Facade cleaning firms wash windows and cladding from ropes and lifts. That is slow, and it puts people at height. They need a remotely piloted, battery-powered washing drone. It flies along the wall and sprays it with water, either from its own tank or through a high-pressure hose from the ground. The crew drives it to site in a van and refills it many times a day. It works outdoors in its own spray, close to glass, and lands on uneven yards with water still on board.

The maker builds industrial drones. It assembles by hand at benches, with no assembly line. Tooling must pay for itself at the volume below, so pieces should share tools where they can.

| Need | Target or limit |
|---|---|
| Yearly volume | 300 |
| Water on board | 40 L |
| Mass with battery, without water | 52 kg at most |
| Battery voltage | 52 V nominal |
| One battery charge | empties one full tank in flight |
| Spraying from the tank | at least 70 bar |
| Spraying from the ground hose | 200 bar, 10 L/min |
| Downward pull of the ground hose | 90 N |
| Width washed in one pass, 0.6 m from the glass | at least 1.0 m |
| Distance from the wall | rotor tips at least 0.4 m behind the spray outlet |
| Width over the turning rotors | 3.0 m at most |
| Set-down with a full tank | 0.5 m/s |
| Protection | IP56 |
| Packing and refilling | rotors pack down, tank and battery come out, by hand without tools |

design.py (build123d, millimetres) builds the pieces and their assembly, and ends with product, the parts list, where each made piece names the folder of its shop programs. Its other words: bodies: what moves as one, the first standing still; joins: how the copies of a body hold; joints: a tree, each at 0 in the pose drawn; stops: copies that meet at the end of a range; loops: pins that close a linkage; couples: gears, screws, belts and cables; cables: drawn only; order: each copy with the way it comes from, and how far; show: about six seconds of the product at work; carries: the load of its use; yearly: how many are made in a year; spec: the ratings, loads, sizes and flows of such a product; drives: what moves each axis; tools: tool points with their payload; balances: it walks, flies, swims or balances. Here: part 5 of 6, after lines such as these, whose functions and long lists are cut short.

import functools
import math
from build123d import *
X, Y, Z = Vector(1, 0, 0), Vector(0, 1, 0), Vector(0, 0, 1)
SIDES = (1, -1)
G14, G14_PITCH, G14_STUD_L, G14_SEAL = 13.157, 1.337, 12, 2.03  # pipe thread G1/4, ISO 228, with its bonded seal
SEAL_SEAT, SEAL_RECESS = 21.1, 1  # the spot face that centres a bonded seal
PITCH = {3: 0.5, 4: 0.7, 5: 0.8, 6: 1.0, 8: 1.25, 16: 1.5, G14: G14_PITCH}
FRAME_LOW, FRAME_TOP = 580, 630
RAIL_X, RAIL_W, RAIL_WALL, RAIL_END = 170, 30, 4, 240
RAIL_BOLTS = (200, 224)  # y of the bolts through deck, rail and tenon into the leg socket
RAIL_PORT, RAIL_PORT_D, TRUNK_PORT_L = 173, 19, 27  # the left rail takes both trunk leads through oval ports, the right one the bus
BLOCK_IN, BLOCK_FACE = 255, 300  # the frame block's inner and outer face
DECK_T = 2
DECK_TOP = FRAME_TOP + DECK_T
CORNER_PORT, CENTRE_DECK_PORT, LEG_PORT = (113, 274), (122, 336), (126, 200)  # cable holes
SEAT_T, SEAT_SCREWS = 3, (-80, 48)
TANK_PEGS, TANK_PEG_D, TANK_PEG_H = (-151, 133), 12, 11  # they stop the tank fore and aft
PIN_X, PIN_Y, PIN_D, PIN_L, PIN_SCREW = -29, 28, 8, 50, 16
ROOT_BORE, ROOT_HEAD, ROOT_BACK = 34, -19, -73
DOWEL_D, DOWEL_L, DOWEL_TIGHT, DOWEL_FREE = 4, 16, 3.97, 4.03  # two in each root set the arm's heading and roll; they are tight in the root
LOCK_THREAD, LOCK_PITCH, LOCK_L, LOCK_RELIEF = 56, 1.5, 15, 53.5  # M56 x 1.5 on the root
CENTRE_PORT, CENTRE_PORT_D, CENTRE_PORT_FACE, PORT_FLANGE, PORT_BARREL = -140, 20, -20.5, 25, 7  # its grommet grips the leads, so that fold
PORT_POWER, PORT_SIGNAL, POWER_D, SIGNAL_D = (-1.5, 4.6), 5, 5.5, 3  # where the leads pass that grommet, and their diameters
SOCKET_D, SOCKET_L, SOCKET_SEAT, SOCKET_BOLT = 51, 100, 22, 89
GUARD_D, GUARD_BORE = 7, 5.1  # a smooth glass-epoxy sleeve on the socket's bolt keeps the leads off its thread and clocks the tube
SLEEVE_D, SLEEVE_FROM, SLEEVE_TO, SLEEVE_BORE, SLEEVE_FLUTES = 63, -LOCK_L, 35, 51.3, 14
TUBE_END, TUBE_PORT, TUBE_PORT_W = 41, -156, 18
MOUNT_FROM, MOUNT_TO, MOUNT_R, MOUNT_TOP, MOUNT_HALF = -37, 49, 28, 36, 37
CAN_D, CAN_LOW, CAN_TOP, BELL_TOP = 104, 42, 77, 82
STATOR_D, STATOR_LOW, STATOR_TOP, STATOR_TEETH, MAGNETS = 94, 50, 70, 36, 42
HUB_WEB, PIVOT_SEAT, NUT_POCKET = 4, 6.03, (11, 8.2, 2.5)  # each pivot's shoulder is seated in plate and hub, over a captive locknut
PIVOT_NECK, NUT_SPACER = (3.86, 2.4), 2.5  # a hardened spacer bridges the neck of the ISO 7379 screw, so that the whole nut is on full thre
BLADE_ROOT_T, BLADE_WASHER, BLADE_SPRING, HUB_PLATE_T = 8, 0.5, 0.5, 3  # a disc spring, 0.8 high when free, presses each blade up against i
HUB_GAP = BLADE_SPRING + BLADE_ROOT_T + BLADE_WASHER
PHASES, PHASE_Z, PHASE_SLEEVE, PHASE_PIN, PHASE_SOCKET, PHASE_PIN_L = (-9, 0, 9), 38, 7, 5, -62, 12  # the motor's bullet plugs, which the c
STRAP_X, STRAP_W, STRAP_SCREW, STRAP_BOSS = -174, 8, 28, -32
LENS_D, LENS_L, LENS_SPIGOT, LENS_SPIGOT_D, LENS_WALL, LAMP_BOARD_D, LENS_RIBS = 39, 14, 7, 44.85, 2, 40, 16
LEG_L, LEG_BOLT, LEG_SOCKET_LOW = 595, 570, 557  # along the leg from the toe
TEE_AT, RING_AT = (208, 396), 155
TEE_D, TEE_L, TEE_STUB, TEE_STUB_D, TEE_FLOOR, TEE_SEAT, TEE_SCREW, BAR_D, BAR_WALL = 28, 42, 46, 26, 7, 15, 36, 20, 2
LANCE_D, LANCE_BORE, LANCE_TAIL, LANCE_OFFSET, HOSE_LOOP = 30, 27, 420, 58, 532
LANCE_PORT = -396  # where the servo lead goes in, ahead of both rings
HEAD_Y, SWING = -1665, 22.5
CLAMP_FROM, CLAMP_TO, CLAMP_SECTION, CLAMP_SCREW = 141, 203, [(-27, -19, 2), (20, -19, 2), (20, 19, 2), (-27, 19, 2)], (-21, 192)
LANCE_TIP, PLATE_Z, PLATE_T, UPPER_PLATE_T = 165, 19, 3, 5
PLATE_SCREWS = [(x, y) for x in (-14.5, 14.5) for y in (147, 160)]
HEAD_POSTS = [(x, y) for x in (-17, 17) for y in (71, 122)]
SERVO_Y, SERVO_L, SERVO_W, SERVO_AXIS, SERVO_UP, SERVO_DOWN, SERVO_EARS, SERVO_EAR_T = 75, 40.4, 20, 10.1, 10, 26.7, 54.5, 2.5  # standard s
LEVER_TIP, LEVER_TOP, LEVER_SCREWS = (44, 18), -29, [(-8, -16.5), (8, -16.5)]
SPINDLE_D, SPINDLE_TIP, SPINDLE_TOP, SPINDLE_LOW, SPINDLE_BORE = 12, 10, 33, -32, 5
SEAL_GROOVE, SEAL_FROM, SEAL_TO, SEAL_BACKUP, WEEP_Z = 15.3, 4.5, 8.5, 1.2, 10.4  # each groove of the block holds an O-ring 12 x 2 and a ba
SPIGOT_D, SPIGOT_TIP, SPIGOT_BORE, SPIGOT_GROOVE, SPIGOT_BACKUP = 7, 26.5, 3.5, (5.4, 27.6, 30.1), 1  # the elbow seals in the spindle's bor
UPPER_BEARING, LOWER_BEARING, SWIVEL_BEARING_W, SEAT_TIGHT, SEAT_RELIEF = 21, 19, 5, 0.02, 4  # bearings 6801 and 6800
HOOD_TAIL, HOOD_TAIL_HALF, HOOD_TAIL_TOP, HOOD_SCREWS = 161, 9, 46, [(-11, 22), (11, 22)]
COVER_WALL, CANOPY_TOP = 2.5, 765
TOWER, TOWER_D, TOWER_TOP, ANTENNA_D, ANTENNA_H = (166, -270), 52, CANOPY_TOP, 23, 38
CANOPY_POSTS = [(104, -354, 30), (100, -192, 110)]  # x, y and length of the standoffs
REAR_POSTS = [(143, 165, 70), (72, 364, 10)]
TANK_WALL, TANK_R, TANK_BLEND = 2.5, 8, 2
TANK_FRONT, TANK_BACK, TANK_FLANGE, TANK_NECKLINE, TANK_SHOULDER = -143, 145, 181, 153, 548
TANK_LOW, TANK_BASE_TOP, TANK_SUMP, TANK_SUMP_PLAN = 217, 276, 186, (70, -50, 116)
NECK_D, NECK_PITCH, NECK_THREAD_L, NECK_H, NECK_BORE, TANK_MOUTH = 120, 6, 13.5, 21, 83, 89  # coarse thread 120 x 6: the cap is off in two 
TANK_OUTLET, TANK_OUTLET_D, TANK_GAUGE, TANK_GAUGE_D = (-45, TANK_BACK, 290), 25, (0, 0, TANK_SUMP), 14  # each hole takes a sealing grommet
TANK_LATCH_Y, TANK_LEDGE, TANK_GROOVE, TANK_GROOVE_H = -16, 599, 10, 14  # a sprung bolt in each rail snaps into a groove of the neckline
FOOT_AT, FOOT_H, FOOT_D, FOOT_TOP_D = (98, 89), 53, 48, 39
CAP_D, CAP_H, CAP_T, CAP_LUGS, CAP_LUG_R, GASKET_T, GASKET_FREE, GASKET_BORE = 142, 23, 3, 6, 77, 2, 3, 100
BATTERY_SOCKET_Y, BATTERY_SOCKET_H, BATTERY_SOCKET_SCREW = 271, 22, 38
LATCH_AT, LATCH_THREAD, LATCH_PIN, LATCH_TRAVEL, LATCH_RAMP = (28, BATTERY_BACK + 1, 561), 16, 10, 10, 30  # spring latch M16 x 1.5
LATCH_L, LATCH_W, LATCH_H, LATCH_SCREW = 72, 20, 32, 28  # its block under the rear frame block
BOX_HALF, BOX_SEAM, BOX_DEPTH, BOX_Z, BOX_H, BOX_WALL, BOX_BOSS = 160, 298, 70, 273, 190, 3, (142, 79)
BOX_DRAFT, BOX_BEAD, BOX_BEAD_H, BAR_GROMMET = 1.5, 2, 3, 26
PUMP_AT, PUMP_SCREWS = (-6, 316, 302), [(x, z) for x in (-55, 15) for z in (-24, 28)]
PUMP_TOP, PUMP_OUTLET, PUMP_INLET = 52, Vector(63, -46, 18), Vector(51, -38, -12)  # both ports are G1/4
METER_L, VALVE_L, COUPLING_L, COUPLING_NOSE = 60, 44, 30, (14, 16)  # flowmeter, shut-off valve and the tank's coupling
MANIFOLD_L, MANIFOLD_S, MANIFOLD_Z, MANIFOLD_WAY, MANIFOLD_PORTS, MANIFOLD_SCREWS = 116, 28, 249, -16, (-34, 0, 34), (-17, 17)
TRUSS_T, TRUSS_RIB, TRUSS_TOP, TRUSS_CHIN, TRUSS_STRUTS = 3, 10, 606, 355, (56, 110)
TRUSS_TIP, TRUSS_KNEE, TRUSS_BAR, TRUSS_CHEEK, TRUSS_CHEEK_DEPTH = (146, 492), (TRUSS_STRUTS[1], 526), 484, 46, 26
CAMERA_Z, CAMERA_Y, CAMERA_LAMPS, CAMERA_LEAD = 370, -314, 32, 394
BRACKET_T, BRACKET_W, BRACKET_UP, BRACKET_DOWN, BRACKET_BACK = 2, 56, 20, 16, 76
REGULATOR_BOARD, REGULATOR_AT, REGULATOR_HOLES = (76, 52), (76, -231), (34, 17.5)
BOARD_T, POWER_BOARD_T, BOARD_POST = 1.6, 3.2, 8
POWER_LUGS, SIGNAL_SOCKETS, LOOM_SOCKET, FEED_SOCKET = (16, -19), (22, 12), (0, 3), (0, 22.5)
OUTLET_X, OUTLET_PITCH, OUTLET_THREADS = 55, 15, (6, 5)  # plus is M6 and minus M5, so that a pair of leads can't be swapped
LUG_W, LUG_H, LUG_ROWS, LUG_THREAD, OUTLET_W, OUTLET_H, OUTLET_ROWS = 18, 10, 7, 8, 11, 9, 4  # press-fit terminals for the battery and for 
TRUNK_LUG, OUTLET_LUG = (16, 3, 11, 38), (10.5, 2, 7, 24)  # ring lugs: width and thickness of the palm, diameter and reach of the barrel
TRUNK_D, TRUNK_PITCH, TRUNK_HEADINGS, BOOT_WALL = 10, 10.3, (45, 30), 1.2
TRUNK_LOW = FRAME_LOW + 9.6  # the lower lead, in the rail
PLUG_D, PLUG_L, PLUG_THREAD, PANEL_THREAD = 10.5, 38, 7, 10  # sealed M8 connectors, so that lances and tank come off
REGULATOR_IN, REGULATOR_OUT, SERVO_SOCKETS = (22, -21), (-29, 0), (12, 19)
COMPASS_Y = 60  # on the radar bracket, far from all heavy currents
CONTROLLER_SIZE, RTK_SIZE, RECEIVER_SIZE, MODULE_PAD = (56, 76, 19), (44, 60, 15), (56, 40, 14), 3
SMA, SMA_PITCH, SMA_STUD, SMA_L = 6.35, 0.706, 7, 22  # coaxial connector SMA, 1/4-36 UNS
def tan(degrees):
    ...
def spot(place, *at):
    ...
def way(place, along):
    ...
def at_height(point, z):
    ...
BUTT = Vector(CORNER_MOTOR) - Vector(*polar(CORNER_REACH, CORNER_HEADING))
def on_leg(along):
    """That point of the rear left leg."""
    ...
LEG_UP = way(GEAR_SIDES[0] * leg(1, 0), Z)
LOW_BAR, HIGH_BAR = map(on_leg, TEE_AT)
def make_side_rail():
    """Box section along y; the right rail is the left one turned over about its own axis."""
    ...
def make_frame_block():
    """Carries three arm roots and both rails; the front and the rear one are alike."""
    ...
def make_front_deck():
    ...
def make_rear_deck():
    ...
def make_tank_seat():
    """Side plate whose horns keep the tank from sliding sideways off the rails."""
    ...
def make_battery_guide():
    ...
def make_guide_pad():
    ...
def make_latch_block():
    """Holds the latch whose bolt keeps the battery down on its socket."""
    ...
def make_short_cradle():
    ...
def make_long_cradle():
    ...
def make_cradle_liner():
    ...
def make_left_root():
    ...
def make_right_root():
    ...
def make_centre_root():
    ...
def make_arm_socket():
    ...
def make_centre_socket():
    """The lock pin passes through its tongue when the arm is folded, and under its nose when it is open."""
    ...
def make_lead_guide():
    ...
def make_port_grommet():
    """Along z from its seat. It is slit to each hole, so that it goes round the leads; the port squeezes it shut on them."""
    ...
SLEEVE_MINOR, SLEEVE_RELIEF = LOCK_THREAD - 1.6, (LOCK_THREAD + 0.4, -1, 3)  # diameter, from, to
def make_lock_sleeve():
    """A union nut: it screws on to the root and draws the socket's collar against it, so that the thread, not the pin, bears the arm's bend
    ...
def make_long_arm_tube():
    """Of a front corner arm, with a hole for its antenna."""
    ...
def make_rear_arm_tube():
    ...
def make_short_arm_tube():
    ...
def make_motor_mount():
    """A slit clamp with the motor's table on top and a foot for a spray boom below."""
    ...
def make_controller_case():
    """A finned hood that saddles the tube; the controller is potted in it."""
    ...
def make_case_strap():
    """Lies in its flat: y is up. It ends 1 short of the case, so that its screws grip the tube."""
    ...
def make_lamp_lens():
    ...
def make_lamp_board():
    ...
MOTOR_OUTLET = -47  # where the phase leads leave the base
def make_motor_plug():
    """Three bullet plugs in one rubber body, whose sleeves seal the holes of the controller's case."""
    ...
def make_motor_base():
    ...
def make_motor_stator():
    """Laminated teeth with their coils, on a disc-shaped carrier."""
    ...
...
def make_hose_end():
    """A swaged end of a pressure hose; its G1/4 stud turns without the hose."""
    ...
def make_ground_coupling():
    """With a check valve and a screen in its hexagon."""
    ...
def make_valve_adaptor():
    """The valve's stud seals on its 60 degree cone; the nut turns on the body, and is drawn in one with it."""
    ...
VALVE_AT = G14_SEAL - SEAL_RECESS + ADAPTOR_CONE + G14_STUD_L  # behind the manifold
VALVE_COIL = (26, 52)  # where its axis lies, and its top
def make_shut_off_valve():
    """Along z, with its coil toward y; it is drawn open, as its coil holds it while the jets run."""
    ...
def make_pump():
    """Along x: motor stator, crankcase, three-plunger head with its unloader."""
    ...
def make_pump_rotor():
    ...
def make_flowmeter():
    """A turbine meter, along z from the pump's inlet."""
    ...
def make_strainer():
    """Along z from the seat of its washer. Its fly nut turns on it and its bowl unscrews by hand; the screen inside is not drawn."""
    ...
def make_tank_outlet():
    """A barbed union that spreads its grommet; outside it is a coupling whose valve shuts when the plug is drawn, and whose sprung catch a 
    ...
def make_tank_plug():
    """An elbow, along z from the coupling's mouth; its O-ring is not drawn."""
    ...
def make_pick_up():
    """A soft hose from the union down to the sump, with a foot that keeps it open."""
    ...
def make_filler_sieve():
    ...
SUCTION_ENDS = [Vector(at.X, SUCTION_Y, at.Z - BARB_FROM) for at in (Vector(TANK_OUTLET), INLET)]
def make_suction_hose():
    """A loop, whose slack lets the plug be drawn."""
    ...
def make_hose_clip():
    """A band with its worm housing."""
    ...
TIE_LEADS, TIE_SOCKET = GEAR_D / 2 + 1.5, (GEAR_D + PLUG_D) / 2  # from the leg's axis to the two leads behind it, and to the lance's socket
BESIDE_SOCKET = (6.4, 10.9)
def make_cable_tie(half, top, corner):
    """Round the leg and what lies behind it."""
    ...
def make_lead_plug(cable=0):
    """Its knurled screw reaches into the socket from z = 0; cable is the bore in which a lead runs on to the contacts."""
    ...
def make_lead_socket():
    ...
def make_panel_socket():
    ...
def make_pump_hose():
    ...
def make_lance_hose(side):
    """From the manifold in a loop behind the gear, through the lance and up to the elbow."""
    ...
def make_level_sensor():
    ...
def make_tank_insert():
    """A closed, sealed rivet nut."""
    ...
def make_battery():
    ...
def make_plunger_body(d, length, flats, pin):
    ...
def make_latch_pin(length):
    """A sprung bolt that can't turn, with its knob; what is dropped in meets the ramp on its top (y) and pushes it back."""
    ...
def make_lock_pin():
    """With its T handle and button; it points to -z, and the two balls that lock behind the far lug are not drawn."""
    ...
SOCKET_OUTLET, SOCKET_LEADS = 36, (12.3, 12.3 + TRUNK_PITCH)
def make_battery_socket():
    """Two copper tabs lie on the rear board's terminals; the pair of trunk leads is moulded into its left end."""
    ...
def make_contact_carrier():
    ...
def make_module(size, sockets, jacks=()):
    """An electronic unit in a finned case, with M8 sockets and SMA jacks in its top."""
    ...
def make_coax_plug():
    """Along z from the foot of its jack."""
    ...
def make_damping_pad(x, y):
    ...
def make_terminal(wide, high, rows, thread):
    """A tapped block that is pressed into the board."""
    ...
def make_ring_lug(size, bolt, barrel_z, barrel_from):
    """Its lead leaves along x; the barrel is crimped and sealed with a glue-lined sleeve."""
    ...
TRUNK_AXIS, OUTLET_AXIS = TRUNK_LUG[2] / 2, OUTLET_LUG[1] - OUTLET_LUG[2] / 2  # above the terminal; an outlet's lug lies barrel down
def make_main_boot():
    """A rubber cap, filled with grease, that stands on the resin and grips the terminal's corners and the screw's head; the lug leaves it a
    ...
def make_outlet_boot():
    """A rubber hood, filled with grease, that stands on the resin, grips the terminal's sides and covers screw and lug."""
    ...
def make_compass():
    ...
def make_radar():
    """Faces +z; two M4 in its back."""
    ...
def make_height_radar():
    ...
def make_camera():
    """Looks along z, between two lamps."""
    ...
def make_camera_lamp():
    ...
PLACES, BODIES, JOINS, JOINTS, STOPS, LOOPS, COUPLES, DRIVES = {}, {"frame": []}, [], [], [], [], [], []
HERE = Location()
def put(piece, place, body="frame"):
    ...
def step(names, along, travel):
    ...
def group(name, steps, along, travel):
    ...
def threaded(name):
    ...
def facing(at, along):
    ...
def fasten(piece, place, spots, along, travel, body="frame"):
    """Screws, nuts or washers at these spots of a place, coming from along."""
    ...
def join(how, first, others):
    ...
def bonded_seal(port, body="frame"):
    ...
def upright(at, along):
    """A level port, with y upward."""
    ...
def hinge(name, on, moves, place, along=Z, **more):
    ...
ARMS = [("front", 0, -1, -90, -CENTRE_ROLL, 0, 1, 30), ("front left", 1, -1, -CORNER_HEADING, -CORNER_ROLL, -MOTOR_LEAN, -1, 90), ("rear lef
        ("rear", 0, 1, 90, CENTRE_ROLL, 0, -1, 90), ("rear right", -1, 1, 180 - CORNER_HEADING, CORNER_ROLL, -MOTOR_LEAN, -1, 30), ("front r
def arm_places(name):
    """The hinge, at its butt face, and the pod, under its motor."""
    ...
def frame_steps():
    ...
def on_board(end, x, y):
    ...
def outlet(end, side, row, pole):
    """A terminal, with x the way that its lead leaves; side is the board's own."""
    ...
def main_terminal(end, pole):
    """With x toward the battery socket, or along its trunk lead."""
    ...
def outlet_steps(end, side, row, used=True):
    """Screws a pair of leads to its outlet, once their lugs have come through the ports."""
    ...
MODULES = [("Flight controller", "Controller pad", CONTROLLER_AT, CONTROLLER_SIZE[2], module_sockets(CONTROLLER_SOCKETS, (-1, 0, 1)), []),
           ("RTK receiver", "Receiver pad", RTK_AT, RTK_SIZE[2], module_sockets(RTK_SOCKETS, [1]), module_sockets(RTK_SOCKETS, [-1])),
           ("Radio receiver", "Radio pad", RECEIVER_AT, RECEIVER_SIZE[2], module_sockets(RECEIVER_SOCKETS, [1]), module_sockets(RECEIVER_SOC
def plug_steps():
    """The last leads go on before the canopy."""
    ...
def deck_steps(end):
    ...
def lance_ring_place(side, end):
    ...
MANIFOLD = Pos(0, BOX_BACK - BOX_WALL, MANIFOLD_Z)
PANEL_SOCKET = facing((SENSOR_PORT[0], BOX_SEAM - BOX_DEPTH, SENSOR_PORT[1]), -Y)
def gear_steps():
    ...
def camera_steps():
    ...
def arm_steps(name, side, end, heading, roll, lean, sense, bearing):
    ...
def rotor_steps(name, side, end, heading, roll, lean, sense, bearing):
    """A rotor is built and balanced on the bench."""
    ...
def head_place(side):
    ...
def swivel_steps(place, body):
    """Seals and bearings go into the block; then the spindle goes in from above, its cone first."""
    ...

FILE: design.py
def lance_steps(side):
    place, name = head_place(side), "left" if side > 0 else "right"
    swivel, servo, link = f"{name} swivel", f"{name} servo", f"{name} link"
    lance, clamp = put("Lance", place), put("Head clamp", place)
    steps = [step(lance, -Y, 820), fasten("Lance grommet", place, [(0, LANCE_PORT - HEAD_Y, LANCE_D / 2 - 0.5)], Z, 8)]
    for end in SIDES:
        join("clamp", lance, f"Lance ring-{[p.position for p in PLACES['Lance ring']].index(lance_ring_place(side, end).position) + 1}")
        screw = lance_ring_place(side, end) * ring_screw(LANCE_D, 90)
        steps.append(step(put("Wing screw", screw), way(screw, Z), 20))
    join("clamp", lance, clamp)
    case, output = put("Servo", place * SERVO_PLACE), put("Servo output", place * SERVO_PLACE, servo)
    lower = [step(put("Lower head plate", place * Pos(0, 0, -PLATE_Z - PLATE_T)), Z, 10), step([case, output], Z, 40), fasten("Button screw M3x6", place, [tuple(p) for p in SERVO_SPOTS], Z, 10),
             step([put("Standoff M3x38", place * Pos(x, y, PLATE_Z)) for x, y in HEAD_POSTS], Z, 10), step(clamp, Z, 10),
             fasten("Button screw M3x8", place, [(x, y, -PLATE_Z - PLATE_T) for x, y in PLATE_SCREWS + HEAD_POSTS], -Z, 12), step(put("Servo arm", place * SERVO_PLACE, servo), -Z, 15)]
    join("press", output, lower[-1])  # a 25-tooth spline and its centre screw
    steps += [*group(f"{name} head", lower, -Y, 50), fasten("Cap screw M4x35", place, [(*CLAMP_SCREW, PLATE_Z)], Z, 40)]
    # The hose comes made up: its straight end is drawn through the lance to the manifold, and the head is closed round its elbow; its ends are listed apart
    hose, elbow, (_, low, high) = put(f"{name.capitalize()} lance hose", HERE), put("Hose elbow", place), SPIGOT_GROOVE
    port = MANIFOLD * facing((side * MANIFOLD_PORTS[2], -SEAL_RECESS, 0), Y)
    straight = put("Hose end", port * Pos(0, 0, G14_SEAL))
    join("crimp", hose, [elbow, straight])
    steps += [bonded_seal(port), step(straight, Y, 18), threaded(hose), step(elbow, -Y, 25)]
    steps += [fasten("Elbow back-up ring", place, [(0, 0, high)], -Z, 10), fasten("Elbow seal", place, [(0, 0, (low + high - SPIGOT_BACKUP) / 2)], -Z, 10),
              step(put("Upper head plate", place * Pos(0, 0, PLATE_Z)), -Y, 190), fasten("Button screw M3x10", place, [(x, y, HOOD_LOW) for x, y in PLATE_SCREWS + HEAD_POSTS], Z, 12),
              *group(swivel, swivel_steps(place, swivel), -Z, 20), step(put("Hood", place), Z, 50), fasten("Tapping screw 2.9x13", place, [(x, y, PLATE_Z) for x, y in HOOD_SCREWS], -Z, 15),
              step(put("Swivel lever", place * Pos(0, 0, LEVER_TOP - PLATE_T), swivel), -Z, 10), fasten("Button screw M3x10", place, [(x, y, LEVER_TOP - PLATE_T) for x, y in LEVER_SCREWS], -Z, 15, swivel)]
    pins = [(LEVER_TIP[0], LEVER_TIP[1] + y, LEVER_TOP) for y in (0, SERVO_Y)]
    steps += [fasten("Link washer", place, [at], Z, 6, body) for at, body in zip(pins, (swivel, servo))] + [step(put("Swing link", place * Pos(pins[0]) * Pos(0, 0, 0.8), link), X, 30)]
    for (x, y, z), body in zip(pins, (swivel, servo)):
        steps += [fasten("Link screw", place, [(x, y, z)], Z, 15, body), fasten("Locknut M3", place, [(x, y, z - PLATE_T)], -Z, 10, body)]
    hinge(servo, "frame", servo, place * Pos(0, SERVO_Y, 0), range=[-SWING, SWING])
    hinge(swivel, "frame", swivel, place)
    hinge(link, servo, link, place * Pos(pins[1]))
    LOOPS.append({"between": [link, swivel], "at": list(spot(place, *pins[0])), "axis": [0, 0, 1]})
    DRIVES.append({"joint": servo, "by": [case, output], "rated": 1.1, "peak": 3.2, "speed": 460, "brake": False})
    return steps


TIES = (300, 470)  # along each front leg


def behind_leg(side, along):
    """On a front leg: z up the leg, y toward the rear."""
    at, up = on_leg(along), Vector(side * LEG_UP.X, -LEG_UP.Y, LEG_UP.Z)
    return Plane((side * at.X, -at.Y, at.Z), x_dir=Y.cross(up), z_dir=up).location


def lead_socket(side):
    """Its mouth looks down the leg."""
    return behind_leg(side, TIES[0] - 14) * facing((0, TIE_SOCKET, 0), -Z)


def tie_steps():
    steps = []
    for k, side in enumerate(SIDES, 1):
        socket, ties = put("Lead socket", lead_socket(side)), [put(piece, behind_leg(side, along)) for piece, along in zip(("Socket tie", "Cable tie"), TIES)]
        join("tie", f"Gear frame-{k}", ties)
        join("tie", socket, ties[0])
        steps += [step(socket, way(behind_leg(side, 0), Y), 20), {"put": ties, "in_place": "tied"}, fasten("Lead plug", lead_socket(side), [(0, 0, 0)], Z, 10)]
    return steps


def cover_steps(piece, posts):
    cover = put(piece, HERE)
    steps = [step(cover, Z, 10), fasten("Insert M4", HERE, [(s * x, y, DECK_TOP + length) for x, y, length in posts for s in SIDES], -Z, 10)]
    join("press", cover, steps[-1])
    return steps + [step([put(f"Standoff M4x{length}", Pos(s * x, y, DECK_TOP + length)) for s in SIDES], -Z, 10) for x, y, length in posts]


def covers_steps():
    canopy = cover_steps("Canopy", CANOPY_POSTS) + [fasten("GNSS antenna", HERE, [(s * TOWER[0], TOWER[1], TOWER_TOP) for s in SIDES], Z, 20),
                                                    fasten("Antenna nut", HERE, [(s * TOWER[0], TOWER[1], TOWER_TOP - COVER_WALL) for s in SIDES], -Z, 15)]
    back_x, back_y, _ = CANOPY_POSTS[1]
    return [*group("canopy", canopy, Z, 200), fasten("Button screw M4x10", HERE, [(s * back_x, back_y, FRAME_TOP) for s in SIDES], -Z, 15),
            fasten("Cap screw M4x12", HERE, [(*at, FRAME_TOP - COVER_WALL) for at in NOSE_WELLS], -Z, 80),
            *group("rear cover", cover_steps("Rear cover", REAR_POSTS), Z, 160), *(fasten("Button screw M4x8", HERE, [(s * x, y, FRAME_TOP) for s in SIDES], -Z, 90) for x, y, _ in REAR_POSTS)]


def tank_steps():
    tank = put("Tank", HERE)
    steps = [step(tank, Z, 10), fasten("Tank insert", HERE, [(x, y, TANK_LOW) for x, y in FEET], -Z, 20), fasten("Gauge seal", HERE, [TANK_GAUGE], -Z, 10), fasten("Level sensor", HERE, [TANK_GAUGE], -Z, 30),
             fasten("Outlet seal", HERE, [TANK_OUTLET], Y, 10)]
    join("crimp", tank, steps[1]["put"])  # rivet nuts, drawn before their necks are folded
    join("press", "Gauge seal-1", "Level sensor-1")
    ring = put("Neck ring", NECK)
    join("weld", tank, ring)
    steps += [step([put("Tank foot", Pos(x, y, TANK_LOW - FOOT_H)) for x, y in FEET], -Z, 10), fasten("Large washer", HERE, [(x, y, TANK_LOW - 7) for x, y in FEET], -Z, 55),
              fasten("Cap screw M6x16", HERE, [(x, y, TANK_LOW - 8.6) for x, y in FEET], -Z, 70)]
    outlet, battery = fasten("Tank outlet", HERE, [TANK_OUTLET], Y, 30), put("Battery", HERE)
    pipe, hose, plug = put("Pick-up", HERE), put("Suction hose", HERE), put("Tank plug", upright(Vector(TANK_OUTLET) + Y * COUPLING_L, Y))
    clips = [put("Hose clip", Pos(at - Z * 12) * Rot(0, 0, -90 * math.copysign(1, at.X))) for at in SUCTION_ENDS]
    join("press", outlet["put"][0], ["Outlet seal-1", pipe])  # rubber stretched over barbs, drawn unstretched
    join("press", hose, [plug, "Strainer-1"])
    join("clamp", hose, clips)
    join("snap", outlet["put"][0], plug)
    JOINS.extend([tank, f"Side rail-{k}", "rests"] for k in (1, 2))
    JOINS.extend([battery, f"Battery guide-{k}", "rests"] for k in (1, 2))
    lid = NECK * Pos(0, 0, GASKET_T + CAP_T - CAP_H)
    sieve, cap, gasket = put("Filler sieve", NECK), put("Cap", lid, "cap"), put("Cap gasket", NECK * Pos(0, 0, GASKET_T - GASKET_FREE), "cap")
    join("rests", ring, sieve)
    join("press", cap, gasket)
    hinge("cap", "frame", "cap", NECK, type="screw", pitch=NECK_PITCH, range=[0, 360 * NECK_THREAD_L / NECK_PITCH], comes_out=True)
    *bench, drop = group("tank", [*steps, threaded(pipe), outlet, step(ring, way(NECK, Z), 15)], Z, 660)
    return [*bench, drop | {"aside": {f"Tank latch pin-{k}": [side * LATCH_TRAVEL, 0, 0] for k, side in enumerate(SIDES, 1)}}, step(plug, Y, 20), *group("suction hose", [step(hose, Z, 10), step(clips, Z, 20)], -Z, 25),
            fasten("Lead plug", PANEL_SOCKET, [(0, 0, 3)], Z, 10), step(battery, Z, 360) | {"aside": {"Latch pin-1": [0, LATCH_TRAVEL, 0]}}, step(sieve, way(NECK, Z), 80),
            *group("cap", [step(cap, Z, 10), step(gasket, way(NECK, -Z), 30)], way(NECK, Z), 40)]


ORDER = [*frame_steps(), *camera_steps(), *deck_steps(1), *deck_steps(-1), *group("landing gear", gear_steps(), -Z, 260),
         fasten("Cap screw M6x65", HERE, [(a * RAIL_X, b * y, DECK_TOP) for a in SIDES for b in SIDES for y in RAIL_BOLTS], Z, 70), *outlet_steps(1, -1, 1), *outlet_steps(-1, -1, 1, used=False),
         *(s for arm in ARMS for s in arm_steps(*arm)), *(s for side in SIDES for s in lance_steps(side)), *tie_steps(), *plug_steps(), *covers_steps(), *tank_steps(), *(s for arm in ARMS for s in rotor_steps(*arm))]



CABLES = []
RED, BLACK = "red rubber", "black rubber"
BOARD_Z = DECK_TOP + BOARD_POST + BOARD_T  # the regulator's pads
SLACK_FROM, SLACK_L, PAST_GUARD, THIN_LANE = 7, (160, 240), 6.5, 11  # in a centre arm and a corner arm
SIGNAL_Z, TRUNK_Z = BOARD_Z + 20.5, BOARD_Z + 23
OVER_PLUGS = [DECK_TOP + z for z in (52, 64, 70, 76, 82, 90)]  # the levels at which leads cross under the canopy
CONTROLLER, RTK, RADIO = range(3)


def run(body, place, *points):
    return [(body, spot(place, *p)) for p in points]


def lead(d, finish, *corners):
    """A cable along straight runs, each corner rounded to 3.2 diameters; a bare point lies on the frame."""
    bodies, points = zip(*[c if isinstance(c, tuple) and isinstance(c[0], str) else ("frame", Vector(c)) for c in corners])
    ways = [(b - a).normalized() for a, b in zip(points, points[1:])]
    through = [(bodies[0], points[0], ways[0])]
    for body, at, come, go in zip(bodies[1:], points[1:], ways, ways[1:]):
        back = max(3.2 * d * tan(come.get_angle(go) / 2), 2)
        through += [(body, at - come * back, come), (body, at + go * back, go)]
    through.append((bodies[-1], points[-1], ways[-1]))
    CABLES.append({"d": d, "finish": finish, "through": [[body, [round(v, 2) for v in at], [round(v, 4) for v in along]] for body, at, along in through]})


def plugged(unit, side, row, level):
    """From the contacts of one of the modules, through its plug and straight up to a level."""
    _, _, (x, y), high, sockets, jacks = MODULES[unit]
    u, v = next(at for at in sockets + jacks if at[0] * side > 0 and (at[1] > 0) - (at[1] < 0) == row)
    contacts = Vector(x + u, y + v, DECK_TOP + MODULE_PAD + high + (SMA_STUD if (u, v) in jacks else -PLUG_THREAD))
    return [contacts, at_height(contacts, OVER_PLUGS[level])]


def outlet_lead(end, side, row, pole):
    """Out of a lug's barrel, and straight on for a little."""
    return [spot(outlet(end, side, row, pole), OUTLET_LUG[3] + x, 0, OUTLET_H + OUTLET_AXIS) for x in (0, 11)]


def signal_run(end, side, row, port):
    """From a signal socket over the boots, and down between its outlet's leads to above a port of the deck."""
    socket = on_board(end, side * SIGNAL_SOCKETS[row > 0], LOOM_SOCKET[1]).position
    over = on_board(end, side * (OUTLET_X + 30), -OUTLET_PITCH if row < 0 else LOOM_SOCKET[1]).position
    aside = [at_height(on_board(end, side * 22, 12).position, SIGNAL_Z)] * (row > 0)
    return [socket, at_height(socket, SIGNAL_Z), *aside, at_height(over, SIGNAL_Z), at_height(port, SIGNAL_Z - 6)]


def arm_leads(name, side, end, heading, roll, *_):
    (root, pod), arm = arm_places(name), f"{name} arm"
    tube, edge, row, hand = root * Rot(180 * (roll > 90), 0, 0), side or end, -1 if side else 1, side * end or 1
    x, y = CORNER_PORT if side else CENTRE_DECK_PORT

    def deck(dx, dy):
        return Vector(edge * (x + dx), end * (y + dy))

    def into_root(port, across, high):
        """Down through the deck, into the back of a corner root and up to the hinge."""
        return [at_height(port, BUTT.Z + high), *run("frame", tube, (ROOT_BACK + 8, hand * across, high), (-30, hand * across, 0.7 * high))]

    def through_port(port, along, high, turn, *then):
        """Down through the deck, and through the grommet of a centre root."""
        window = [spot(tube, CENTRE_PORT + along, v, high) for v in (-44, turn)]
        return [at_height(port, window[0].Z), *window, *run("frame", tube, *then)]

    def slack(d, across):
        """Waves beside the guard of the socket's bolt; folding draws a third of their length out of the tube."""
        waves = int(SLACK_L[abs(side)] / (7.2 * d))
        crests = [(SLACK_FROM + (k + 0.5) * 7.2 * d, (-1) ** k * (5.35 if 0 < k < waves - 1 else 4.5) * d) for k in range(waves)]
        return run(arm, tube, *[(x, hand * across, z) for x, z in [(SLACK_FROM - 4, 0), *crests, (SLACK_FROM + waves * 7.2 * d + 4, 0)]])

    for pole, finish in zip(SIDES, (RED, BLACK)):
        start, far = outlet_lead(end, hand, row, pole), -row * pole
        port, across = (deck(3 * far, 1) if side else deck(-1.5, 3 * far)), -PAST_GUARD * far
        entry = into_root(port, across, 0) if side else through_port(port, PORT_POWER[0], far * PORT_POWER[1], 4, (-45, across, 0))
        lead(POWER_D, finish, *start, at_height(port, start[0].Z), *entry, *slack(POWER_D, across), *run(arm, pod, *[(TUBE_PORT + 2, hand * across / 2, z) for z in (0, CONTROLLER_LOW)]))
    port = deck(3.5, -4) if side else deck(5, 0)
    entry = into_root(port, -8, 7) + run("frame", tube, (-15, hand * -THIN_LANE, 1)) if side else through_port(port, PORT_SIGNAL, 0, -3.5, (-110, -9, -5), (-15, -THIN_LANE, -1))
    lead(SIGNAL_D, BLACK, *signal_run(end, hand, row, port), *entry, *slack(3.5, -THIN_LANE)[:-1],
         *run(arm, tube, (SLACK_L[abs(side)] + 10, hand * -THIN_LANE, 9)), *run(arm, pod, (TUBE_PORT - 4.5, 0, 10), (TUBE_PORT - 4.5, 0, CONTROLLER_LOW)))
    lead(2.5, BLACK, *run(arm, pod, (TUBE_PORT + 7, 0, CONTROLLER_LOW), (TUBE_PORT + 7, 0, 0), (MOUNT_TO - LENS_WALL - BOARD_T, 0, 0)))
    for phase in PHASES:
        lead(4, BLACK, *run(arm, pod, (MOTOR_OUTLET + 2.5, phase, CAN_LOW - 1), (MOTOR_OUTLET + 2.5, phase, STATOR_LOW - 3)))
    if side and end < 0:
        port, radio = deck(-3.5, -4), plugged(RADIO, side, -1, 0)
        across = [(-70, port.Y, OVER_PLUGS[0]), (-40, port.Y, BOARD_Z + 2), at_height(port, BOARD_Z + 2)] if side > 0 else [at_height(port, OVER_PLUGS[0])]
        lead(2.5, BLACK, *radio, *across, *into_root(port, 8, -7), *run("frame", tube, (-15, hand * THIN_LANE, -1)), *slack(2.5, THIN_LANE),
             *run(arm, pod, (STRAP_X - 120, hand * 9, -9), (STRAP_X - 60, 0, -7), (STRAP_X, 0, -7), (STRAP_X, 0, STRAP_BOSS + 8)))


def rail_run(side, high, low, y, shift):
    """Down into the rear port of a rail, along its floor under the tank's latch, and out of the front port."""
    x = side * RAIL_X
    under = [Vector(x, 100, low), Vector(x + shift, 70, low), Vector(x + shift, 30, TRUNK_LOW)] if shift else []
    rear = [Vector(x, y, high), Vector(x, y, low), *under]
    return rear + [Vector(p.X, -p.Y, p.Z) for p in reversed(rear)]


def supply_leads():
    """Plus and minus lie together all the way, so that their fields cancel."""
    for pole, finish in zip(SIDES, (RED, BLACK)):
        up = TRUNK_PITCH * (pole > 0)
        high, lug, knee = TRUNK_Z + up, main_terminal(-1, pole), -pole * 1.1
        socket, barrel = Vector(SOCKET_OUTLET, BATTERY_SOCKET_Y, DECK_TOP + SOCKET_LEADS[pole > 0]), [spot(lug, TRUNK_LUG[3] + x, 0, LUG_H + TRUNK_AXIS) for x in (19, 0)]
        lead(TRUNK_D, finish, socket, socket + X * (20 + knee), (100 + knee, socket.Y, high), (RAIL_X, socket.Y, high), *rail_run(1, high, TRUNK_LOW + up, RAIL_PORT - pole * TRUNK_PITCH / 2, pole * TRUNK_PITCH / 2),
             (RAIL_X, -276, high), (105 if pole < 0 else 66, -274, high), *barrel)
    board = Vector(*REGULATOR_AT, BOARD_Z)
    for pole, finish in zip(SIDES, (RED, BLACK)):
        start, inlet = on_board(-1, FEED_SOCKET[0] - pole * 1.3, FEED_SOCKET[1]).position, board + Vector(REGULATOR_IN[0] + pole * 1.3, REGULATOR_IN[1])
        lead(2.5, finish, start, at_height(start, TRUNK_Z + 12), (start.X + 40, -310, TRUNK_Z + 22), at_height(inlet, TRUNK_Z + 22), inlet)
    out = board + Vector(REGULATOR_OUT)
    lead(3.5, BLACK, out, at_height(out, OVER_PLUGS[1]), *reversed(plugged(CONTROLLER, 1, 0, 1)))


def control_leads():
    rear, front = (on_board(end, *LOOM_SOCKET).position for end in SIDES)
    lead(3, BLACK, *plugged(CONTROLLER, 1, -1, 1), at_height(front, TRUNK_Z + 14), front)
    lead(3, BLACK, rear, at_height(rear, TRUNK_Z), (-60, 292, TRUNK_Z + 2), (-RAIL_X, 272, TRUNK_Z + 2), *rail_run(-1, TRUNK_Z + 2, TRUNK_LOW, RAIL_PORT, 0)[:-1], (-RAIL_X, -RAIL_PORT, OVER_PLUGS[2]),
         (-140, -181, OVER_PLUGS[2]), (-40, -181, OVER_PLUGS[2]), *reversed(plugged(CONTROLLER, -1, 1, 2)))
    lead(3, BLACK, *plugged(CONTROLLER, -1, 0, 1), *reversed(plugged(RTK, 1, 1, 1)))
    lead(3, BLACK, *plugged(RTK, -1, 1, 1), *reversed(plugged(RADIO, 1, 1, 1)))
    for side, level in zip(SIDES, (5, 2)):
        tower = Vector(side * TOWER[0], TOWER[1], TOWER_TOP - 12)
        lead(2.5, BLACK, tower, at_height(tower, OVER_PLUGS[level]), *reversed(plugged(RTK, side, -1, level)))


def leg_run(side, shift, level, *stations):
    """From above a small port of the front deck down the back of a front leg, under its ties and clear of its tees."""
    port = Vector(side * LEG_PORT[0] + shift, -LEG_PORT[1] + abs(shift) / 2)
    upper = [(LEG_SOCKET_LOW - 25, 0.8 * shift, 23), (TIES[1], 0.8 * shift, TIE_LEADS), (TEE_AT[1], 0.8 * shift, 23)]
    return [at_height(port, OVER_PLUGS[level]), at_height(port, 535), *(spot(behind_leg(side, along), x, y, 0) for along, x, y in [*upper, *stations])]


def front_leads():
    for side in SIDES:
        socket, head = Vector(*REGULATOR_AT, BOARD_Z) + Vector(side * SERVO_SOCKETS[0], SERVO_SOCKETS[1]), head_place(side)
        lead(3, BLACK, socket, at_height(socket, OVER_PLUGS[4]), *leg_run(side, side * 2, 4, (TIES[0] + 45, 0, TIE_SOCKET)), spot(lead_socket(side), 0, 0, -PLUG_L))
        port, plug = LANCE_PORT - HEAD_Y, [spot(lead_socket(side), 0, 0, PLUG_L - 8 + z) for z in (0, 14)]
        lead(3, BLACK, *plug, plug[1] + Vector(side * 40, -12, -6), *run("frame", head, (0, port + 1, 40), (0, port + 1, 7), (6.5, port - 100, 6.5), (9, port - 200, 0), (9, port - 260, 0), (9.5, CLAMP_FROM - 10, 0),
                                                                      (9, SERVO_Y + 28, 3), (0, SERVO_Y + SERVO_AXIS, 3)))
    bar = Vector(0, -LOW_BAR.Y, LOW_BAR.Z)
    for side, unit in zip(SIDES, ([(36, 13, -2), (22, 6, 25.5), (22, BRACKET_FACE, 25.5)], [(-50, 13, -2), (-32, 26, -2), (-32, 26, -BRACKET_DOWN)])):
        beside = -side * BESIDE_SOCKET[0], BESIDE_SOCKET[1]
        down = leg_run(side, side * -2, 3, (TIES[0] + 45, *beside), (TIES[0] - 50, *beside), (TEE_AT[0] + 12, -side * 12, 23))
        behind_bar = [bar + Vector(p) for p in ((side * (LOW_BAR.X - 45), 18, -2), (side * (LOW_BAR.X - 70), 13, -2), *unit)]
        lead(3, BLACK, *plugged(CONTROLLER, side, side, 3), *down, *behind_bar)
    lead(3, BLACK, *(bar + Vector(p) for p in ((-15.3, COMPASS_Y, -6.3), (-32, COMPASS_Y, -6.3), (-32, COMPASS_Y, -BRACKET_DOWN))))
    port = Vector(-LEG_PORT[0], -LEG_PORT[1] - 2.2)
    lead(2.5, BLACK, *plugged(RADIO, -1, 1, 1), at_height(port, OVER_PLUGS[1]), at_height(port, 570), (-TRUSS_STRUTS[0], 6 - BLOCK_FACE, 570), (-TRUSS_STRUTS[0], 6 - BLOCK_FACE, TRUSS_BAR),
         (0, 14 - BLOCK_FACE, CAMERA_LEAD + 25), (0, 14 - BLOCK_FACE, CAMERA_LEAD), (0, CAMERA_Y + 9.5, CAMERA_LEAD))


def pump_leads():
    top = PUMP_AT[2] + PUMP_TOP

    def down(port, shift):
        box = Vector(BOX_PORT) + Vector(shift)
        return [at_height(port, 520), at_height(box, BOX_PORT[2] + 22), at_height(box, top)]

    for pole, finish in zip(SIDES, (RED, BLACK)):
        port, start = Vector(-CENTRE_DECK_PORT[0], CENTRE_DECK_PORT[1] - pole * 3), outlet_lead(1, -1, 1, pole)
        lead(POWER_D, finish, *start, at_height(port, start[0].Z), *down(port, (1, -pole * 3)))
    port = Vector(-CENTRE_DECK_PORT[0] - 5, CENTRE_DECK_PORT[1])
    lead(3, BLACK, *signal_run(1, -1, 1, port), *down(port, (-4, 0)))
    edge, (x, z) = PUMP_AT[0] + 14, RADAR_PORT
    lead(2.5, BLACK, (edge, 339, top - 3), (x, 339, top - 3), (x, 352, z), (x, BOX_BACK, z))
    (x, z), coil = VALVE_PORT, MANIFOLD.position + Vector(0, VALVE_AT + VALVE_COIL[0], VALVE_COIL[1])
    lead(3, BLACK, (edge, 334, z + 3), (x, 334, z + 3), (x, BOX_BACK + 14, z), at_height(coil, z - 10), coil)
    meter, gauge, (x, z) = INLET + Vector(-15, -22), Vector(TANK_GAUGE) - Z * 6, SENSOR_PORT
    lead(2.5, BLACK, (x + 4, PUMP_AT[1] - 26, z), (x + 4, meter.Y, z), (x + 4, meter.Y, meter.Z), meter)
    lead(2.5, BLACK, (x, PUMP_AT[1] - 26, z), spot(PANEL_SOCKET, 0, 0, -12))
    lead(2.5, BLACK, spot(PANEL_SOCKET, 0, 0, PLUG_L - 5), (x, TANK_BACK + 20, z), (x, TANK_BACK + 20, gauge.Z + 2), gauge + Vector(0, 11, 2))


for arm in ARMS:
    arm_leads(*arm)
supply_leads()
control_leads()
front_leads()
pump_leads()


def copies(piece, shape):
    return [place * shape for place in PLACES[piece]]


if __name__ == "__main__":
    assembly = Compound(children=[
        *copies("Side rail", make_side_rail()),  # Side rail
        *copies("Frame block", make_frame_block()),  # Frame block
        *copies("Front deck", make_front_deck()),  # Front deck
        *copies("Rear deck", make_rear_deck()),  # Rear deck
        *copies("Tank seat", make_tank_seat()),  # Tank seat
        *copies("Battery guide", make_battery_guide()),  # Battery guide
        *copies("Guide pad", make_guide_pad()),  # Guide pad
        *copies("Latch block", make_latch_block()),  # Latch block
        *copies("Short cradle", make_short_cradle()),  # Short cradle
        *copies("Long cradle", make_long_cradle()),  # Long cradle
        *copies("Cradle liner", make_cradle_liner()),  # Cradle liner
        *copies("Left root", make_left_root()),  # Left root
        *copies("Right root", make_right_root()),  # Right root
        *copies("Centre root", make_centre_root()),  # Centre root
        *copies("Arm socket", make_arm_socket()),  # Arm socket
        *copies("Centre socket", make_centre_socket()),  # Centre socket
        *copies("Lead guide", make_lead_guide()),  # Lead guide
        *copies("Port grommet", make_port_grommet()),  # Port grommet
        *copies("Lock sleeve", make_lock_sleeve()),  # Lock sleeve
        *copies("Motor mount", make_motor_mount()),  # Motor mount
        *copies("Controller case", make_controller_case()),  # Controller case
        *copies("Case strap", make_case_strap()),  # Case strap
        *copies("Lamp lens", make_lamp_lens()),  # Lamp lens
        *copies("Lamp board", make_lamp_board()),  # Lamp board
        *copies("Rotor hub", make_rotor_hub()),  # Rotor hub
        *copies("Hub plate", make_hub_plate()),  # Hub plate
        *copies("Gear frame", make_gear_frame()),  # Gear frame
        *copies("Leg socket A", make_leg_socket_a()),  # Leg socket A
        *copies("Leg socket B", make_leg_socket_b()),  # Leg socket B
        *copies("Tee", make_tee()),  # Tee
        *copies("Upper crossbar", make_upper_crossbar()),  # Upper crossbar
        *copies("Radar crossbar", make_radar_crossbar()),  # Radar crossbar
        *copies("Pump crossbar", make_pump_crossbar()),  # Pump crossbar
        *copies("Foot pad", make_foot_pad()),  # Foot pad
        *copies("Leg ring", make_leg_ring()),  # Leg ring
        *copies("Lance ring", make_lance_ring()),  # Lance ring
        *copies("Head clamp", make_head_clamp()),  # Head clamp

        *copies("Upper head plate", make_upper_head_plate()),  # Upper head plate
        *copies("Lower head plate", make_lower_head_plate()),  # Lower head plate
        *copies("Swivel lever", make_swivel_lever()),  # Swivel lever
        *copies("Swing link", make_swing_link()),  # Swing link
        *copies("Swivel block", make_swivel_block()),  # Swivel block
        *copies("Spindle", make_spindle()),  # Spindle
        *copies("Nozzle holder", make_nozzle_holder()),  # Nozzle holder
        *copies("Hood", make_hood()),  # Hood
        *copies("Canopy", make_canopy()),  # Canopy
        *copies("Nose", make_nose()),  # Nose
        *copies("Rear cover", make_rear_cover()),  # Rear cover
        *copies("Tank", make_tank()),  # Tank
        *copies("Neck ring", make_neck_ring()),  # Neck ring
        *copies("Cap", make_cap()),  # Cap
        *copies("Cap gasket", make_cap_gasket()),  # Cap gasket
        *copies("Tank foot", make_tank_foot()),  # Tank foot
        *copies("Pump box front", make_pump_box_front()),  # Pump box front
        *copies("Pump box rear", make_pump_box_rear()),  # Pump box rear
        *copies("Box hanger", make_box_hanger()),  # Box hanger
        *copies("Manifold", make_manifold()),  # Manifold
        *copies("Camera truss", make_camera_truss()),  # Camera truss
        *copies("Radar bracket", make_radar_bracket()),  # Radar bracket
        *copies("Distribution board", make_distribution_board()),  # Distribution board
        *copies("Regulator board", make_regulator_board()),  # Regulator board
        *copies("Power tray", make_power_tray()),  # Power tray
        *copies("Regulator tray", make_regulator_tray()),  # Regulator tray
        *copies("Power potting", make_power_potting()),  # Power potting
        *copies("Regulator potting", make_regulator_potting()),  # Regulator potting
        *copies("Long arm tube", make_long_arm_tube()),  # Long arm tube
        *copies("Rear arm tube", make_rear_arm_tube()),  # Rear arm tube
        *copies("Short arm tube", make_short_arm_tube()),  # Short arm tube
        *copies("Lance", make_lance()),  # Lance
        *copies("Anticlockwise blade", make_anticlockwise_blade()),  # Anticlockwise blade
        *copies("Clockwise blade", make_clockwise_blade()),  # Clockwise blade
        *copies("Motor base", make_motor_base()),  # Motor base
        *copies("Motor plug", make_motor_plug()),  # Motor plug
        *copies("Motor stator", make_motor_stator()),  # Motor stator
        *copies("Motor bearing", make_motor_bearing()),  # Motor bearing
        *copies("Motor bell", make_motor_bell()),  # Motor bell
        *copies("Controller", make_controller()),  # Controller
        *copies("Whip antenna", make_whip_antenna()),  # Whip antenna
        *copies("GNSS antenna", make_gnss_antenna()),  # GNSS antenna
        *copies("Antenna nut", make_thin_nut(12, 15, 3)),  # Antenna nut
        *copies("Servo", make_servo_case()),  # Servo
        *copies("Servo output", make_servo_output()),  # Servo output
        *copies("Servo arm", make_servo_arm()),  # Servo arm
        *copies("Hose elbow", make_hose_elbow()),  # Hose elbow
        *copies("Quick coupler", make_quick_coupler()),  # Quick coupler
        *copies("Nozzle", make_nozzle()),  # Nozzle
        *copies("Hose end", make_hose_end()),  # Hose end
        *copies("Ground coupling", make_ground_coupling()),  # Ground coupling
        *copies("Shut-off valve", make_shut_off_valve()),  # Shut-off valve
        *copies("Valve adaptor", make_valve_adaptor()),  # Valve adaptor
        *copies("Pump", make_pump()),  # Pump
        *copies("Pump rotor", make_pump_rotor()),  # Pump rotor
        *copies("Tank outlet", make_tank_outlet()),  # Tank outlet
        *copies("Tank plug", make_tank_plug()),  # Tank plug
        *copies("Strainer", make_strainer()),  # Strainer
        *copies("Strainer washer", make_ring(11, 18.5, -2, 0)),  # Strainer washer
        *copies("Flowmeter", make_flowmeter()),  # Flowmeter
        *copies("Filler sieve", make_filler_sieve()),  # Filler sieve
        *copies("Level sensor", make_level_sensor()),  # Level sensor
        *copies("Tank insert", make_tank_insert()),  # Tank insert
        *copies("Battery", make_battery()),  # Battery
        *copies("Battery socket", make_battery_socket()),  # Battery socket
        *copies("Contact carrier", make_contact_carrier()),  # Contact carrier
        *copies("Flight controller", make_module(CONTROLLER_SIZE, *MODULES[0][-2:])),  # Flight controller
        *copies("Compass", make_compass()),  # Compass
        *copies("RTK receiver", make_module(RTK_SIZE, *MODULES[1][-2:])),  # RTK receiver
        *copies("Radio receiver", make_module(RECEIVER_SIZE, *MODULES[2][-2:])),  # Radio receiver
        *copies("Controller pad", make_damping_pad(52, 72)),  # Controller pad
        *copies("Receiver pad", make_damping_pad(38, 54)),  # Receiver pad
        *copies("Power lug", make_terminal(LUG_W, LUG_H, LUG_ROWS, LUG_THREAD)),  # Power lug
        *copies("Plus terminal", make_terminal(OUTLET_W, OUTLET_H, OUTLET_ROWS, OUTLET_THREADS[0])),  # Plus terminal
        *copies("Minus terminal", make_terminal(OUTLET_W, OUTLET_H, OUTLET_ROWS, OUTLET_THREADS[1])),  # Minus terminal
        *copies("Trunk lug", make_ring_lug(TRUNK_LUG, LUG_THREAD, TRUNK_AXIS, 14)),  # Trunk lug
        *copies("Plus lug", make_ring_lug(OUTLET_LUG, OUTLET_THREADS[0], OUTLET_AXIS, 9)),  # Plus lug
        *copies("Minus lug", make_ring_lug(OUTLET_LUG, OUTLET_THREADS[1], OUTLET_AXIS, 9)),  # Minus lug
        *copies("Main boot", make_main_boot()),  # Main boot
        *copies("Outlet boot", make_outlet_boot()),  # Outlet boot
        *copies("Lead plug", make_lead_plug()),  # Lead plug
        *copies("Unit plug", make_lead_plug(3.5)),  # Unit plug
        *copies("Supply plug", make_lead_plug(3.5)),  # Supply plug
        *copies("Coax plug", make_coax_plug()),  # Coax plug
        *copies("Lead socket", make_lead_socket()),  # Lead socket
        *copies("Panel socket", make_panel_socket()),  # Panel socket
        *copies("Panel nut", make_thin_nut(PANEL_THREAD, 12, 2.5)),  # Panel nut
        *copies("Radar", make_radar()),  # Radar
        *copies("Height radar", make_height_radar()),  # Height radar
        *copies("Camera", make_camera()),  # Camera
        *copies("Camera lamp", make_camera_lamp()),  # Camera lamp
        *copies("Wing screw", make_wing_screw()),  # Wing screw
        *copies("Anchor eye", make_eye_bolt()),  # Anchor eye
        *copies("Anchor spacer", make_ring(6.4, 12, -20.5, 0)),  # Anchor spacer
        *copies("Hub post", make_ring(5.3, 9, 0, HUB_GAP)),  # Hub post
        *copies("Blade washer", make_ring(6.1, 18, 0, BLADE_WASHER)),  # Blade washer
        *copies("Link washer", make_ring(4.1, 8, 0, 0.8)),  # Link washer
        *copies("Large washer", make_ring(6.4, 18, 0, 1.6)),  # Large washer
        *copies("Blade screw", make_shoulder_screw(6, HUB_WEB + HUB_GAP + HUB_PLATE_T, 5, 9.5, 10, 4.5, PIVOT_NECK)),  # Blade screw
        *copies("Blade nut", make_locknut(5)),  # Blade nut
        *copies("Blade spacer", make_ring(5.1, 8, 0, NUT_SPACER)),  # Blade spacer
        *copies("Dog screw", make_dog_screw()),  # Dog screw
        *copies("Bolt guard", make_ring(GUARD_BORE, GUARD_D - 0.04, 0.25 - SOCKET_D / 2, SOCKET_D / 2 - 0.25)),  # Bolt guard
        *copies("Saddle", make_saddle()),  # Saddle
        *copies("Link screw", make_shoulder_screw(4, 4, 3, 7, 7, 3)),  # Link screw
        *copies("Hinge bush", make_hinge_bush()),  # Hinge bush
        *copies("Circlip", make_circlip()),  # Circlip
        *copies("Standoff M3x38", make_standoff(3, 2 * PLATE_Z, 0)),  # Standoff M3x38
        *copies("Standoff M4x10", make_standoff(4, 10, 5)),  # Standoff M4x10
        *copies("Standoff M4x30", make_standoff(4, 30, 5)),  # Standoff M4x30
        *copies("Standoff M4x70", make_standoff(4, 70, 5)),  # Standoff M4x70
        *copies("Standoff M4x110", make_standoff(4, 110, 5)),  # Standoff M4x110
        *copies("Deck grommet", make_grommet(20, 15, DECK_T, 24)),  # Deck grommet
        *copies("Small grommet", make_grommet(16, 12, DECK_T, 20)),  # Small grommet
        *copies("Rail grommet", make_grommet(RAIL_PORT_D, 15, RAIL_WALL, 22)),  # Rail grommet
        *copies("Trunk grommet", make_trunk_grommet()),  # Trunk grommet
        *copies("Bar grommet", make_grommet(BAR_GROMMET, BAR_D, BOX_WALL, 32)),  # Bar grommet
        *copies("Radio pad", make_damping_pad(52, 36)),  # Radio pad
        *copies("Pump hose", make_pump_hose()),  # Pump hose
        *copies("Left lance hose", make_lance_hose(1)),  # Left lance hose
        *copies("Right lance hose", make_lance_hose(-1)),  # Right lance hose
        *copies("Suction hose", make_suction_hose()),  # Suction hose
        *copies("Pick-up", make_pick_up()),  # Pick-up
        *copies("Hose clip", make_hose_clip()),  # Hose clip
        *copies("Box grommet", make_grommet(20, 15, BOX_WALL, 24)),  # Box grommet
        *copies("Sensor grommet", make_grommet(12, 8, BOX_WALL, 16)),  # Sensor grommet
        *copies("Lance grommet", make_grommet(10, 7, 1.5, 13)),  # Lance grommet
        *copies("Outlet seal", make_grommet(TANK_OUTLET_D, 19, TANK_WALL, 30)),  # Outlet seal
        *copies("Gauge seal", make_grommet(TANK_GAUGE_D, 10, TANK_WALL, 18)),  # Gauge seal
        *copies("Bonded seal ring", make_ring(16.2, 20.57, 0, G14_SEAL)),  # Bonded seal ring
        *copies("Bonded seal lip", make_bonded_seal_lip()),  # Bonded seal lip
        *copies("Latch body", make_plunger_body(LATCH_THREAD, LATCH_W, 19, LATCH_PIN)),  # Latch body
        *copies("Latch pin", make_latch_pin(LATCH_W)),  # Latch pin
        *copies("Tank latch body", make_plunger_body(LATCH_THREAD, RAIL_W + SEAT_T, 19, LATCH_PIN)),  # Tank latch body
        *copies("Tank latch pin", make_latch_pin(RAIL_W + SEAT_T)),  # Tank latch pin
        *copies("Lock pin", make_lock_pin()),  # Lock pin
        *copies("Blade spring", make_disc_spring()),  # Blade spring
        *copies("Tank peg", make_ring(4.3, TANK_PEG_D, 0, TANK_PEG_H)),  # Tank peg
        *copies("Cable tie", make_cable_tie(3.4, TIE_LEADS + 2, 1.5)),  # Cable tie
        *copies("Socket tie", make_cable_tie(PLUG_D / 2, TIE_SOCKET + PLUG_D / 2, PLUG_D / 2)),  # Socket tie
        *copies("Cap screw M3x12", make_cap_screw(3, 12)),  # Cap screw M3x12
        *copies("Cap screw M4x12", make_cap_screw(4, 12)),  # Cap screw M4x12
        *copies("Cap screw M4x16", make_cap_screw(4, 16)),  # Cap screw M4x16
        *copies("Cap screw M4x20", make_cap_screw(4, 20)),  # Cap screw M4x20
        *copies("Cap screw M4x35", make_cap_screw(4, 35)),  # Cap screw M4x35
        *copies("Cap screw M5x10", make_cap_screw(5, 10)),  # Cap screw M5x10
        *copies("Cap screw M5x40", make_cap_screw(5, 40)),  # Cap screw M5x40
        *copies("Cap screw M6x12", make_cap_screw(6, 12)),  # Cap screw M6x12
        *copies("Cap screw M6x16", make_cap_screw(6, 16)),  # Cap screw M6x16
        *copies("Cap screw M6x20", make_cap_screw(6, 20)),  # Cap screw M6x20
        *copies("Cap screw M6x25", make_cap_screw(6, 25)),  # Cap screw M6x25
        *copies("Cap screw M6x65", make_cap_screw(6, 65)),  # Cap screw M6x65
        *copies("Button screw M3x6", make_button_screw(3, 6)),  # Button screw M3x6
        *copies("Button screw M3x8", make_button_screw(3, 8)),  # Button screw M3x8
        *copies("Button screw M3x10", make_button_screw(3, 10)),  # Button screw M3x10
        *copies("Button screw M3x20", make_button_screw(3, 20)),  # Button screw M3x20
        *copies("Button screw M4x8", make_button_screw(4, 8)),  # Button screw M4x8
        *copies("Button screw M4x10", make_button_screw(4, 10)),  # Button screw M4x10
        *copies("Button screw M4x16", make_button_screw(4, 16)),  # Button screw M4x16
        *copies("Button screw M5x8", make_button_screw(5, 8)),  # Button screw M5x8
        *copies("Button screw M5x30", make_button_screw(5, 30)),  # Button screw M5x30
        *copies("Button screw M5x60", make_button_screw(5, 60)),  # Button screw M5x60
        *copies("Button screw M6x8", make_button_screw(6, 8)),  # Button screw M6x8
        *copies("Button screw M8x10", make_button_screw(8, 10)),  # Button screw M8x10
        *copies("Set screw M4x6", make_set_screw(4, 6)),  # Set screw M4x6
        *copies("Tapping screw 2.9x13", make_tapping_screw(2.9, 13)),  # Tapping screw 2.9x13
        *copies("Tapping screw 3.5x9.5", make_tapping_screw(3.5, 9.5)),  # Tapping screw 3.5x9.5
        *copies("Locknut M3", make_locknut(3)),  # Locknut M3
        *copies("Locknut M5", make_locknut(5)),  # Locknut M5
        *copies("Locknut M6", make_locknut(6)),  # Locknut M6
        *copies("Lock ring", make_o_ring(51, 2)),  # Lock ring
        *copies("Elbow seal", make_o_ring(5, 1)),  # Elbow seal
        *copies("Elbow back-up ring", make_backup_ring(SPIGOT_GROOVE[0], SPIGOT_D, SPIGOT_BACKUP)),  # Elbow back-up ring
        *copies("Insert M4", make_ring(4, 5, -6, 0)),  # Insert M4
        *copies("Insert M5", make_ring(5, 6, -8, 0)),  # Insert M5
        *copies("Hinge pin", make_dowel(PIN_D, PIN_L)),  # Hinge pin
        *copies("Dowel", make_dowel(DOWEL_D, DOWEL_L)),  # Dowel
        *copies("Swivel seal", make_o_ring(SPINDLE_D, 2)),  # Swivel seal
        *copies("Swivel back-up ring", make_backup_ring(SPINDLE_D + 0.02, SEAL_GROOVE, SEAL_BACKUP)),  # Swivel back-up ring
        *copies("Swivel bearing outer ring", make_ring(15.1, UPPER_BEARING, 0, SWIVEL_BEARING_W)),  # Swivel bearing outer ring
        *copies("Swivel bearing inner ring", make_ring(SPINDLE_D, 14.9, 0, SWIVEL_BEARING_W)),  # Swivel bearing inner ring
        *copies("Lower bearing outer ring", make_ring(13.1, LOWER_BEARING, 0, SWIVEL_BEARING_W)),  # Lower bearing outer ring
        *copies("Lower bearing inner ring", make_ring(SPINDLE_TIP, 12.9, 0, SWIVEL_BEARING_W)),  # Lower bearing inner ring
    ])


def thread(male, d, pitch, start, end):
    return {"male": male, "d": d, "pitch": pitch, "from": list(start), "to": list(end)}


def made(folder, material, finish, threads=()):
    return {"folder": folder, "material": material, "finish": finish} | ({"threads": threads} if threads else {})


def bought(name, material, finish, grams, threads=(), **more):
    return {"bought": name, "material": material, "finish": finish, "grams": grams, **more} | ({"threads": threads} if threads else {})


def g14_port(at, inward):
    return [thread(False, G14, G14_PITCH, at, Vector(at) + inward * (G14_STUD_L + 0.5))]


def module_threads(k):
    *_, high, sockets, jacks = MODULES[k]
    return [thread(False, 8, 1, (*at, high), (*at, high - PLUG_THREAD)) for at in sockets] + [thread(True, SMA, SMA_PITCH, (*at, high), (*at, high + SMA_STUD)) for at in jacks]


def terminal(d, high, rows, grams):
    return bought(f"press-fit screw terminal M{d}, {rows**2} pins, {10 * rows**2} A", "brass, tinned", "tin", grams, [thread(False, d, PITCH[d], (0, 0, high), (0, 0, 0.4))])


def standoff(length, stud):
    threads = [thread(True, 4, 0.7, (0, 0, 0), (0, 0, stud)), thread(False, 4, 0.7, (0, 0, -length), (0, 0, min(11, length - 2) - length))]
    return bought(f"hexagon standoff M4 x {length}, male-female, aluminium", "aluminium", "aluminium", round(0.11 * length, 1), threads)


ALLOY, ANODISED, BLACK_PLASTIC, LIME, CARBON = "aluminium 6061-T6", "#1f1f21 anodised aluminium", "#1c1c1d plastic", "#b3c330 plastic", "#343436 plastic"
HARD_ALLOY = "aluminium 7075-T6"
BLACK_ALLOY, NYLON, RUBBER = (ALLOY, ANODISED), ("PA6-GF30", BLACK_PLASTIC), ("rubber EPDM", "black rubber")
MOTOR = "brushless outrunner motor 9420, 100 KV, 52 V 6 kW, shaft 12, IP56"
SERVO = "waterproof servo standard 65 g, digital, 12 V, 3.2 N m, IP56"
PUMP = "three-plunger water pump with sealed brushless motor and potted controller with isolated CAN, IP67, 52 V 1.2 kW, to 8 L/min, with 120 bar unloader and 250 bar outlet check valve"
NOZZLE_SET = "quick coupler 1/4 inch, G1/4 male, 280 bar, with 15 deg fan nozzle 0.75 mm"
PRESSURE_HOSE = "aramid-braided thermoplastic pressure hose SAE 100R8 DN5, 345 bar, least bend radius 30, made up from "
BONDED_SEAL = "bonded seal G 1/4, 13.74 x 20.57 x 2.03, nitrile, 400 bar"
LATCH = "spring latch M16x1.5 x 20, bevelled bolt 10 that can't turn, travel 10, 8 to 20 N"
TANK_LATCH = "spring latch M16x1.5 x 33, bevelled bolt 10 that can't turn, travel 10, 8 to 20 N, with rest position"
SOCKET_UNIT = "blade battery socket 60 V 350 A, 900 A for 10 s, anti-spark, gasketed, with contacts that float 1.5 mm, two M8 tabs and moulded-in leads"
RESIN = "soft two-part polyurethane potting compound, UL 94 V0, poured"
CAMERA_UNIT = "pilot camera with two LED lamps, 12 V 10 W, IP56"
LOCK_MALE = [thread(True, LOCK_THREAD, LOCK_PITCH, (0, 0, 0), (-LOCK_L, 0, 0))]
LOCK_FEMALE = [thread(False, LOCK_THREAD, LOCK_PITCH, (SLEEVE_FROM, 0, 0), (SLEEVE_RELIEF[1], 0, 0))]
G14_STUD = [thread(True, G14, G14_PITCH, (0, 0, 0), (0, 0, -G14_STUD_L))]
SPINNING = [f"{arm[0]} rotor" for arm in ARMS] + ["pump"]

product = {
    "name": "Facade-washing hexacopter, 40 L",
    "yearly": 300,
    "pieces": {
        "Side rail": made("side_rail", *BLACK_ALLOY, [thread(False, LATCH_THREAD, 1.5, (s * RAIL_W / 2, TANK_LATCH_Y, 0), (s * (RAIL_W / 2 - RAIL_WALL), TANK_LATCH_Y, 0)) for s in SIDES]),
        "Frame block": made("frame_block", *BLACK_ALLOY),
        "Front deck": made("front_deck", *BLACK_ALLOY),
        "Rear deck": made("rear_deck", *BLACK_ALLOY),
        "Tank seat": made("tank_seat", *BLACK_ALLOY),
        "Battery guide": made("battery_guide", *BLACK_ALLOY),
        "Guide pad": made("guide_pad", *RUBBER),
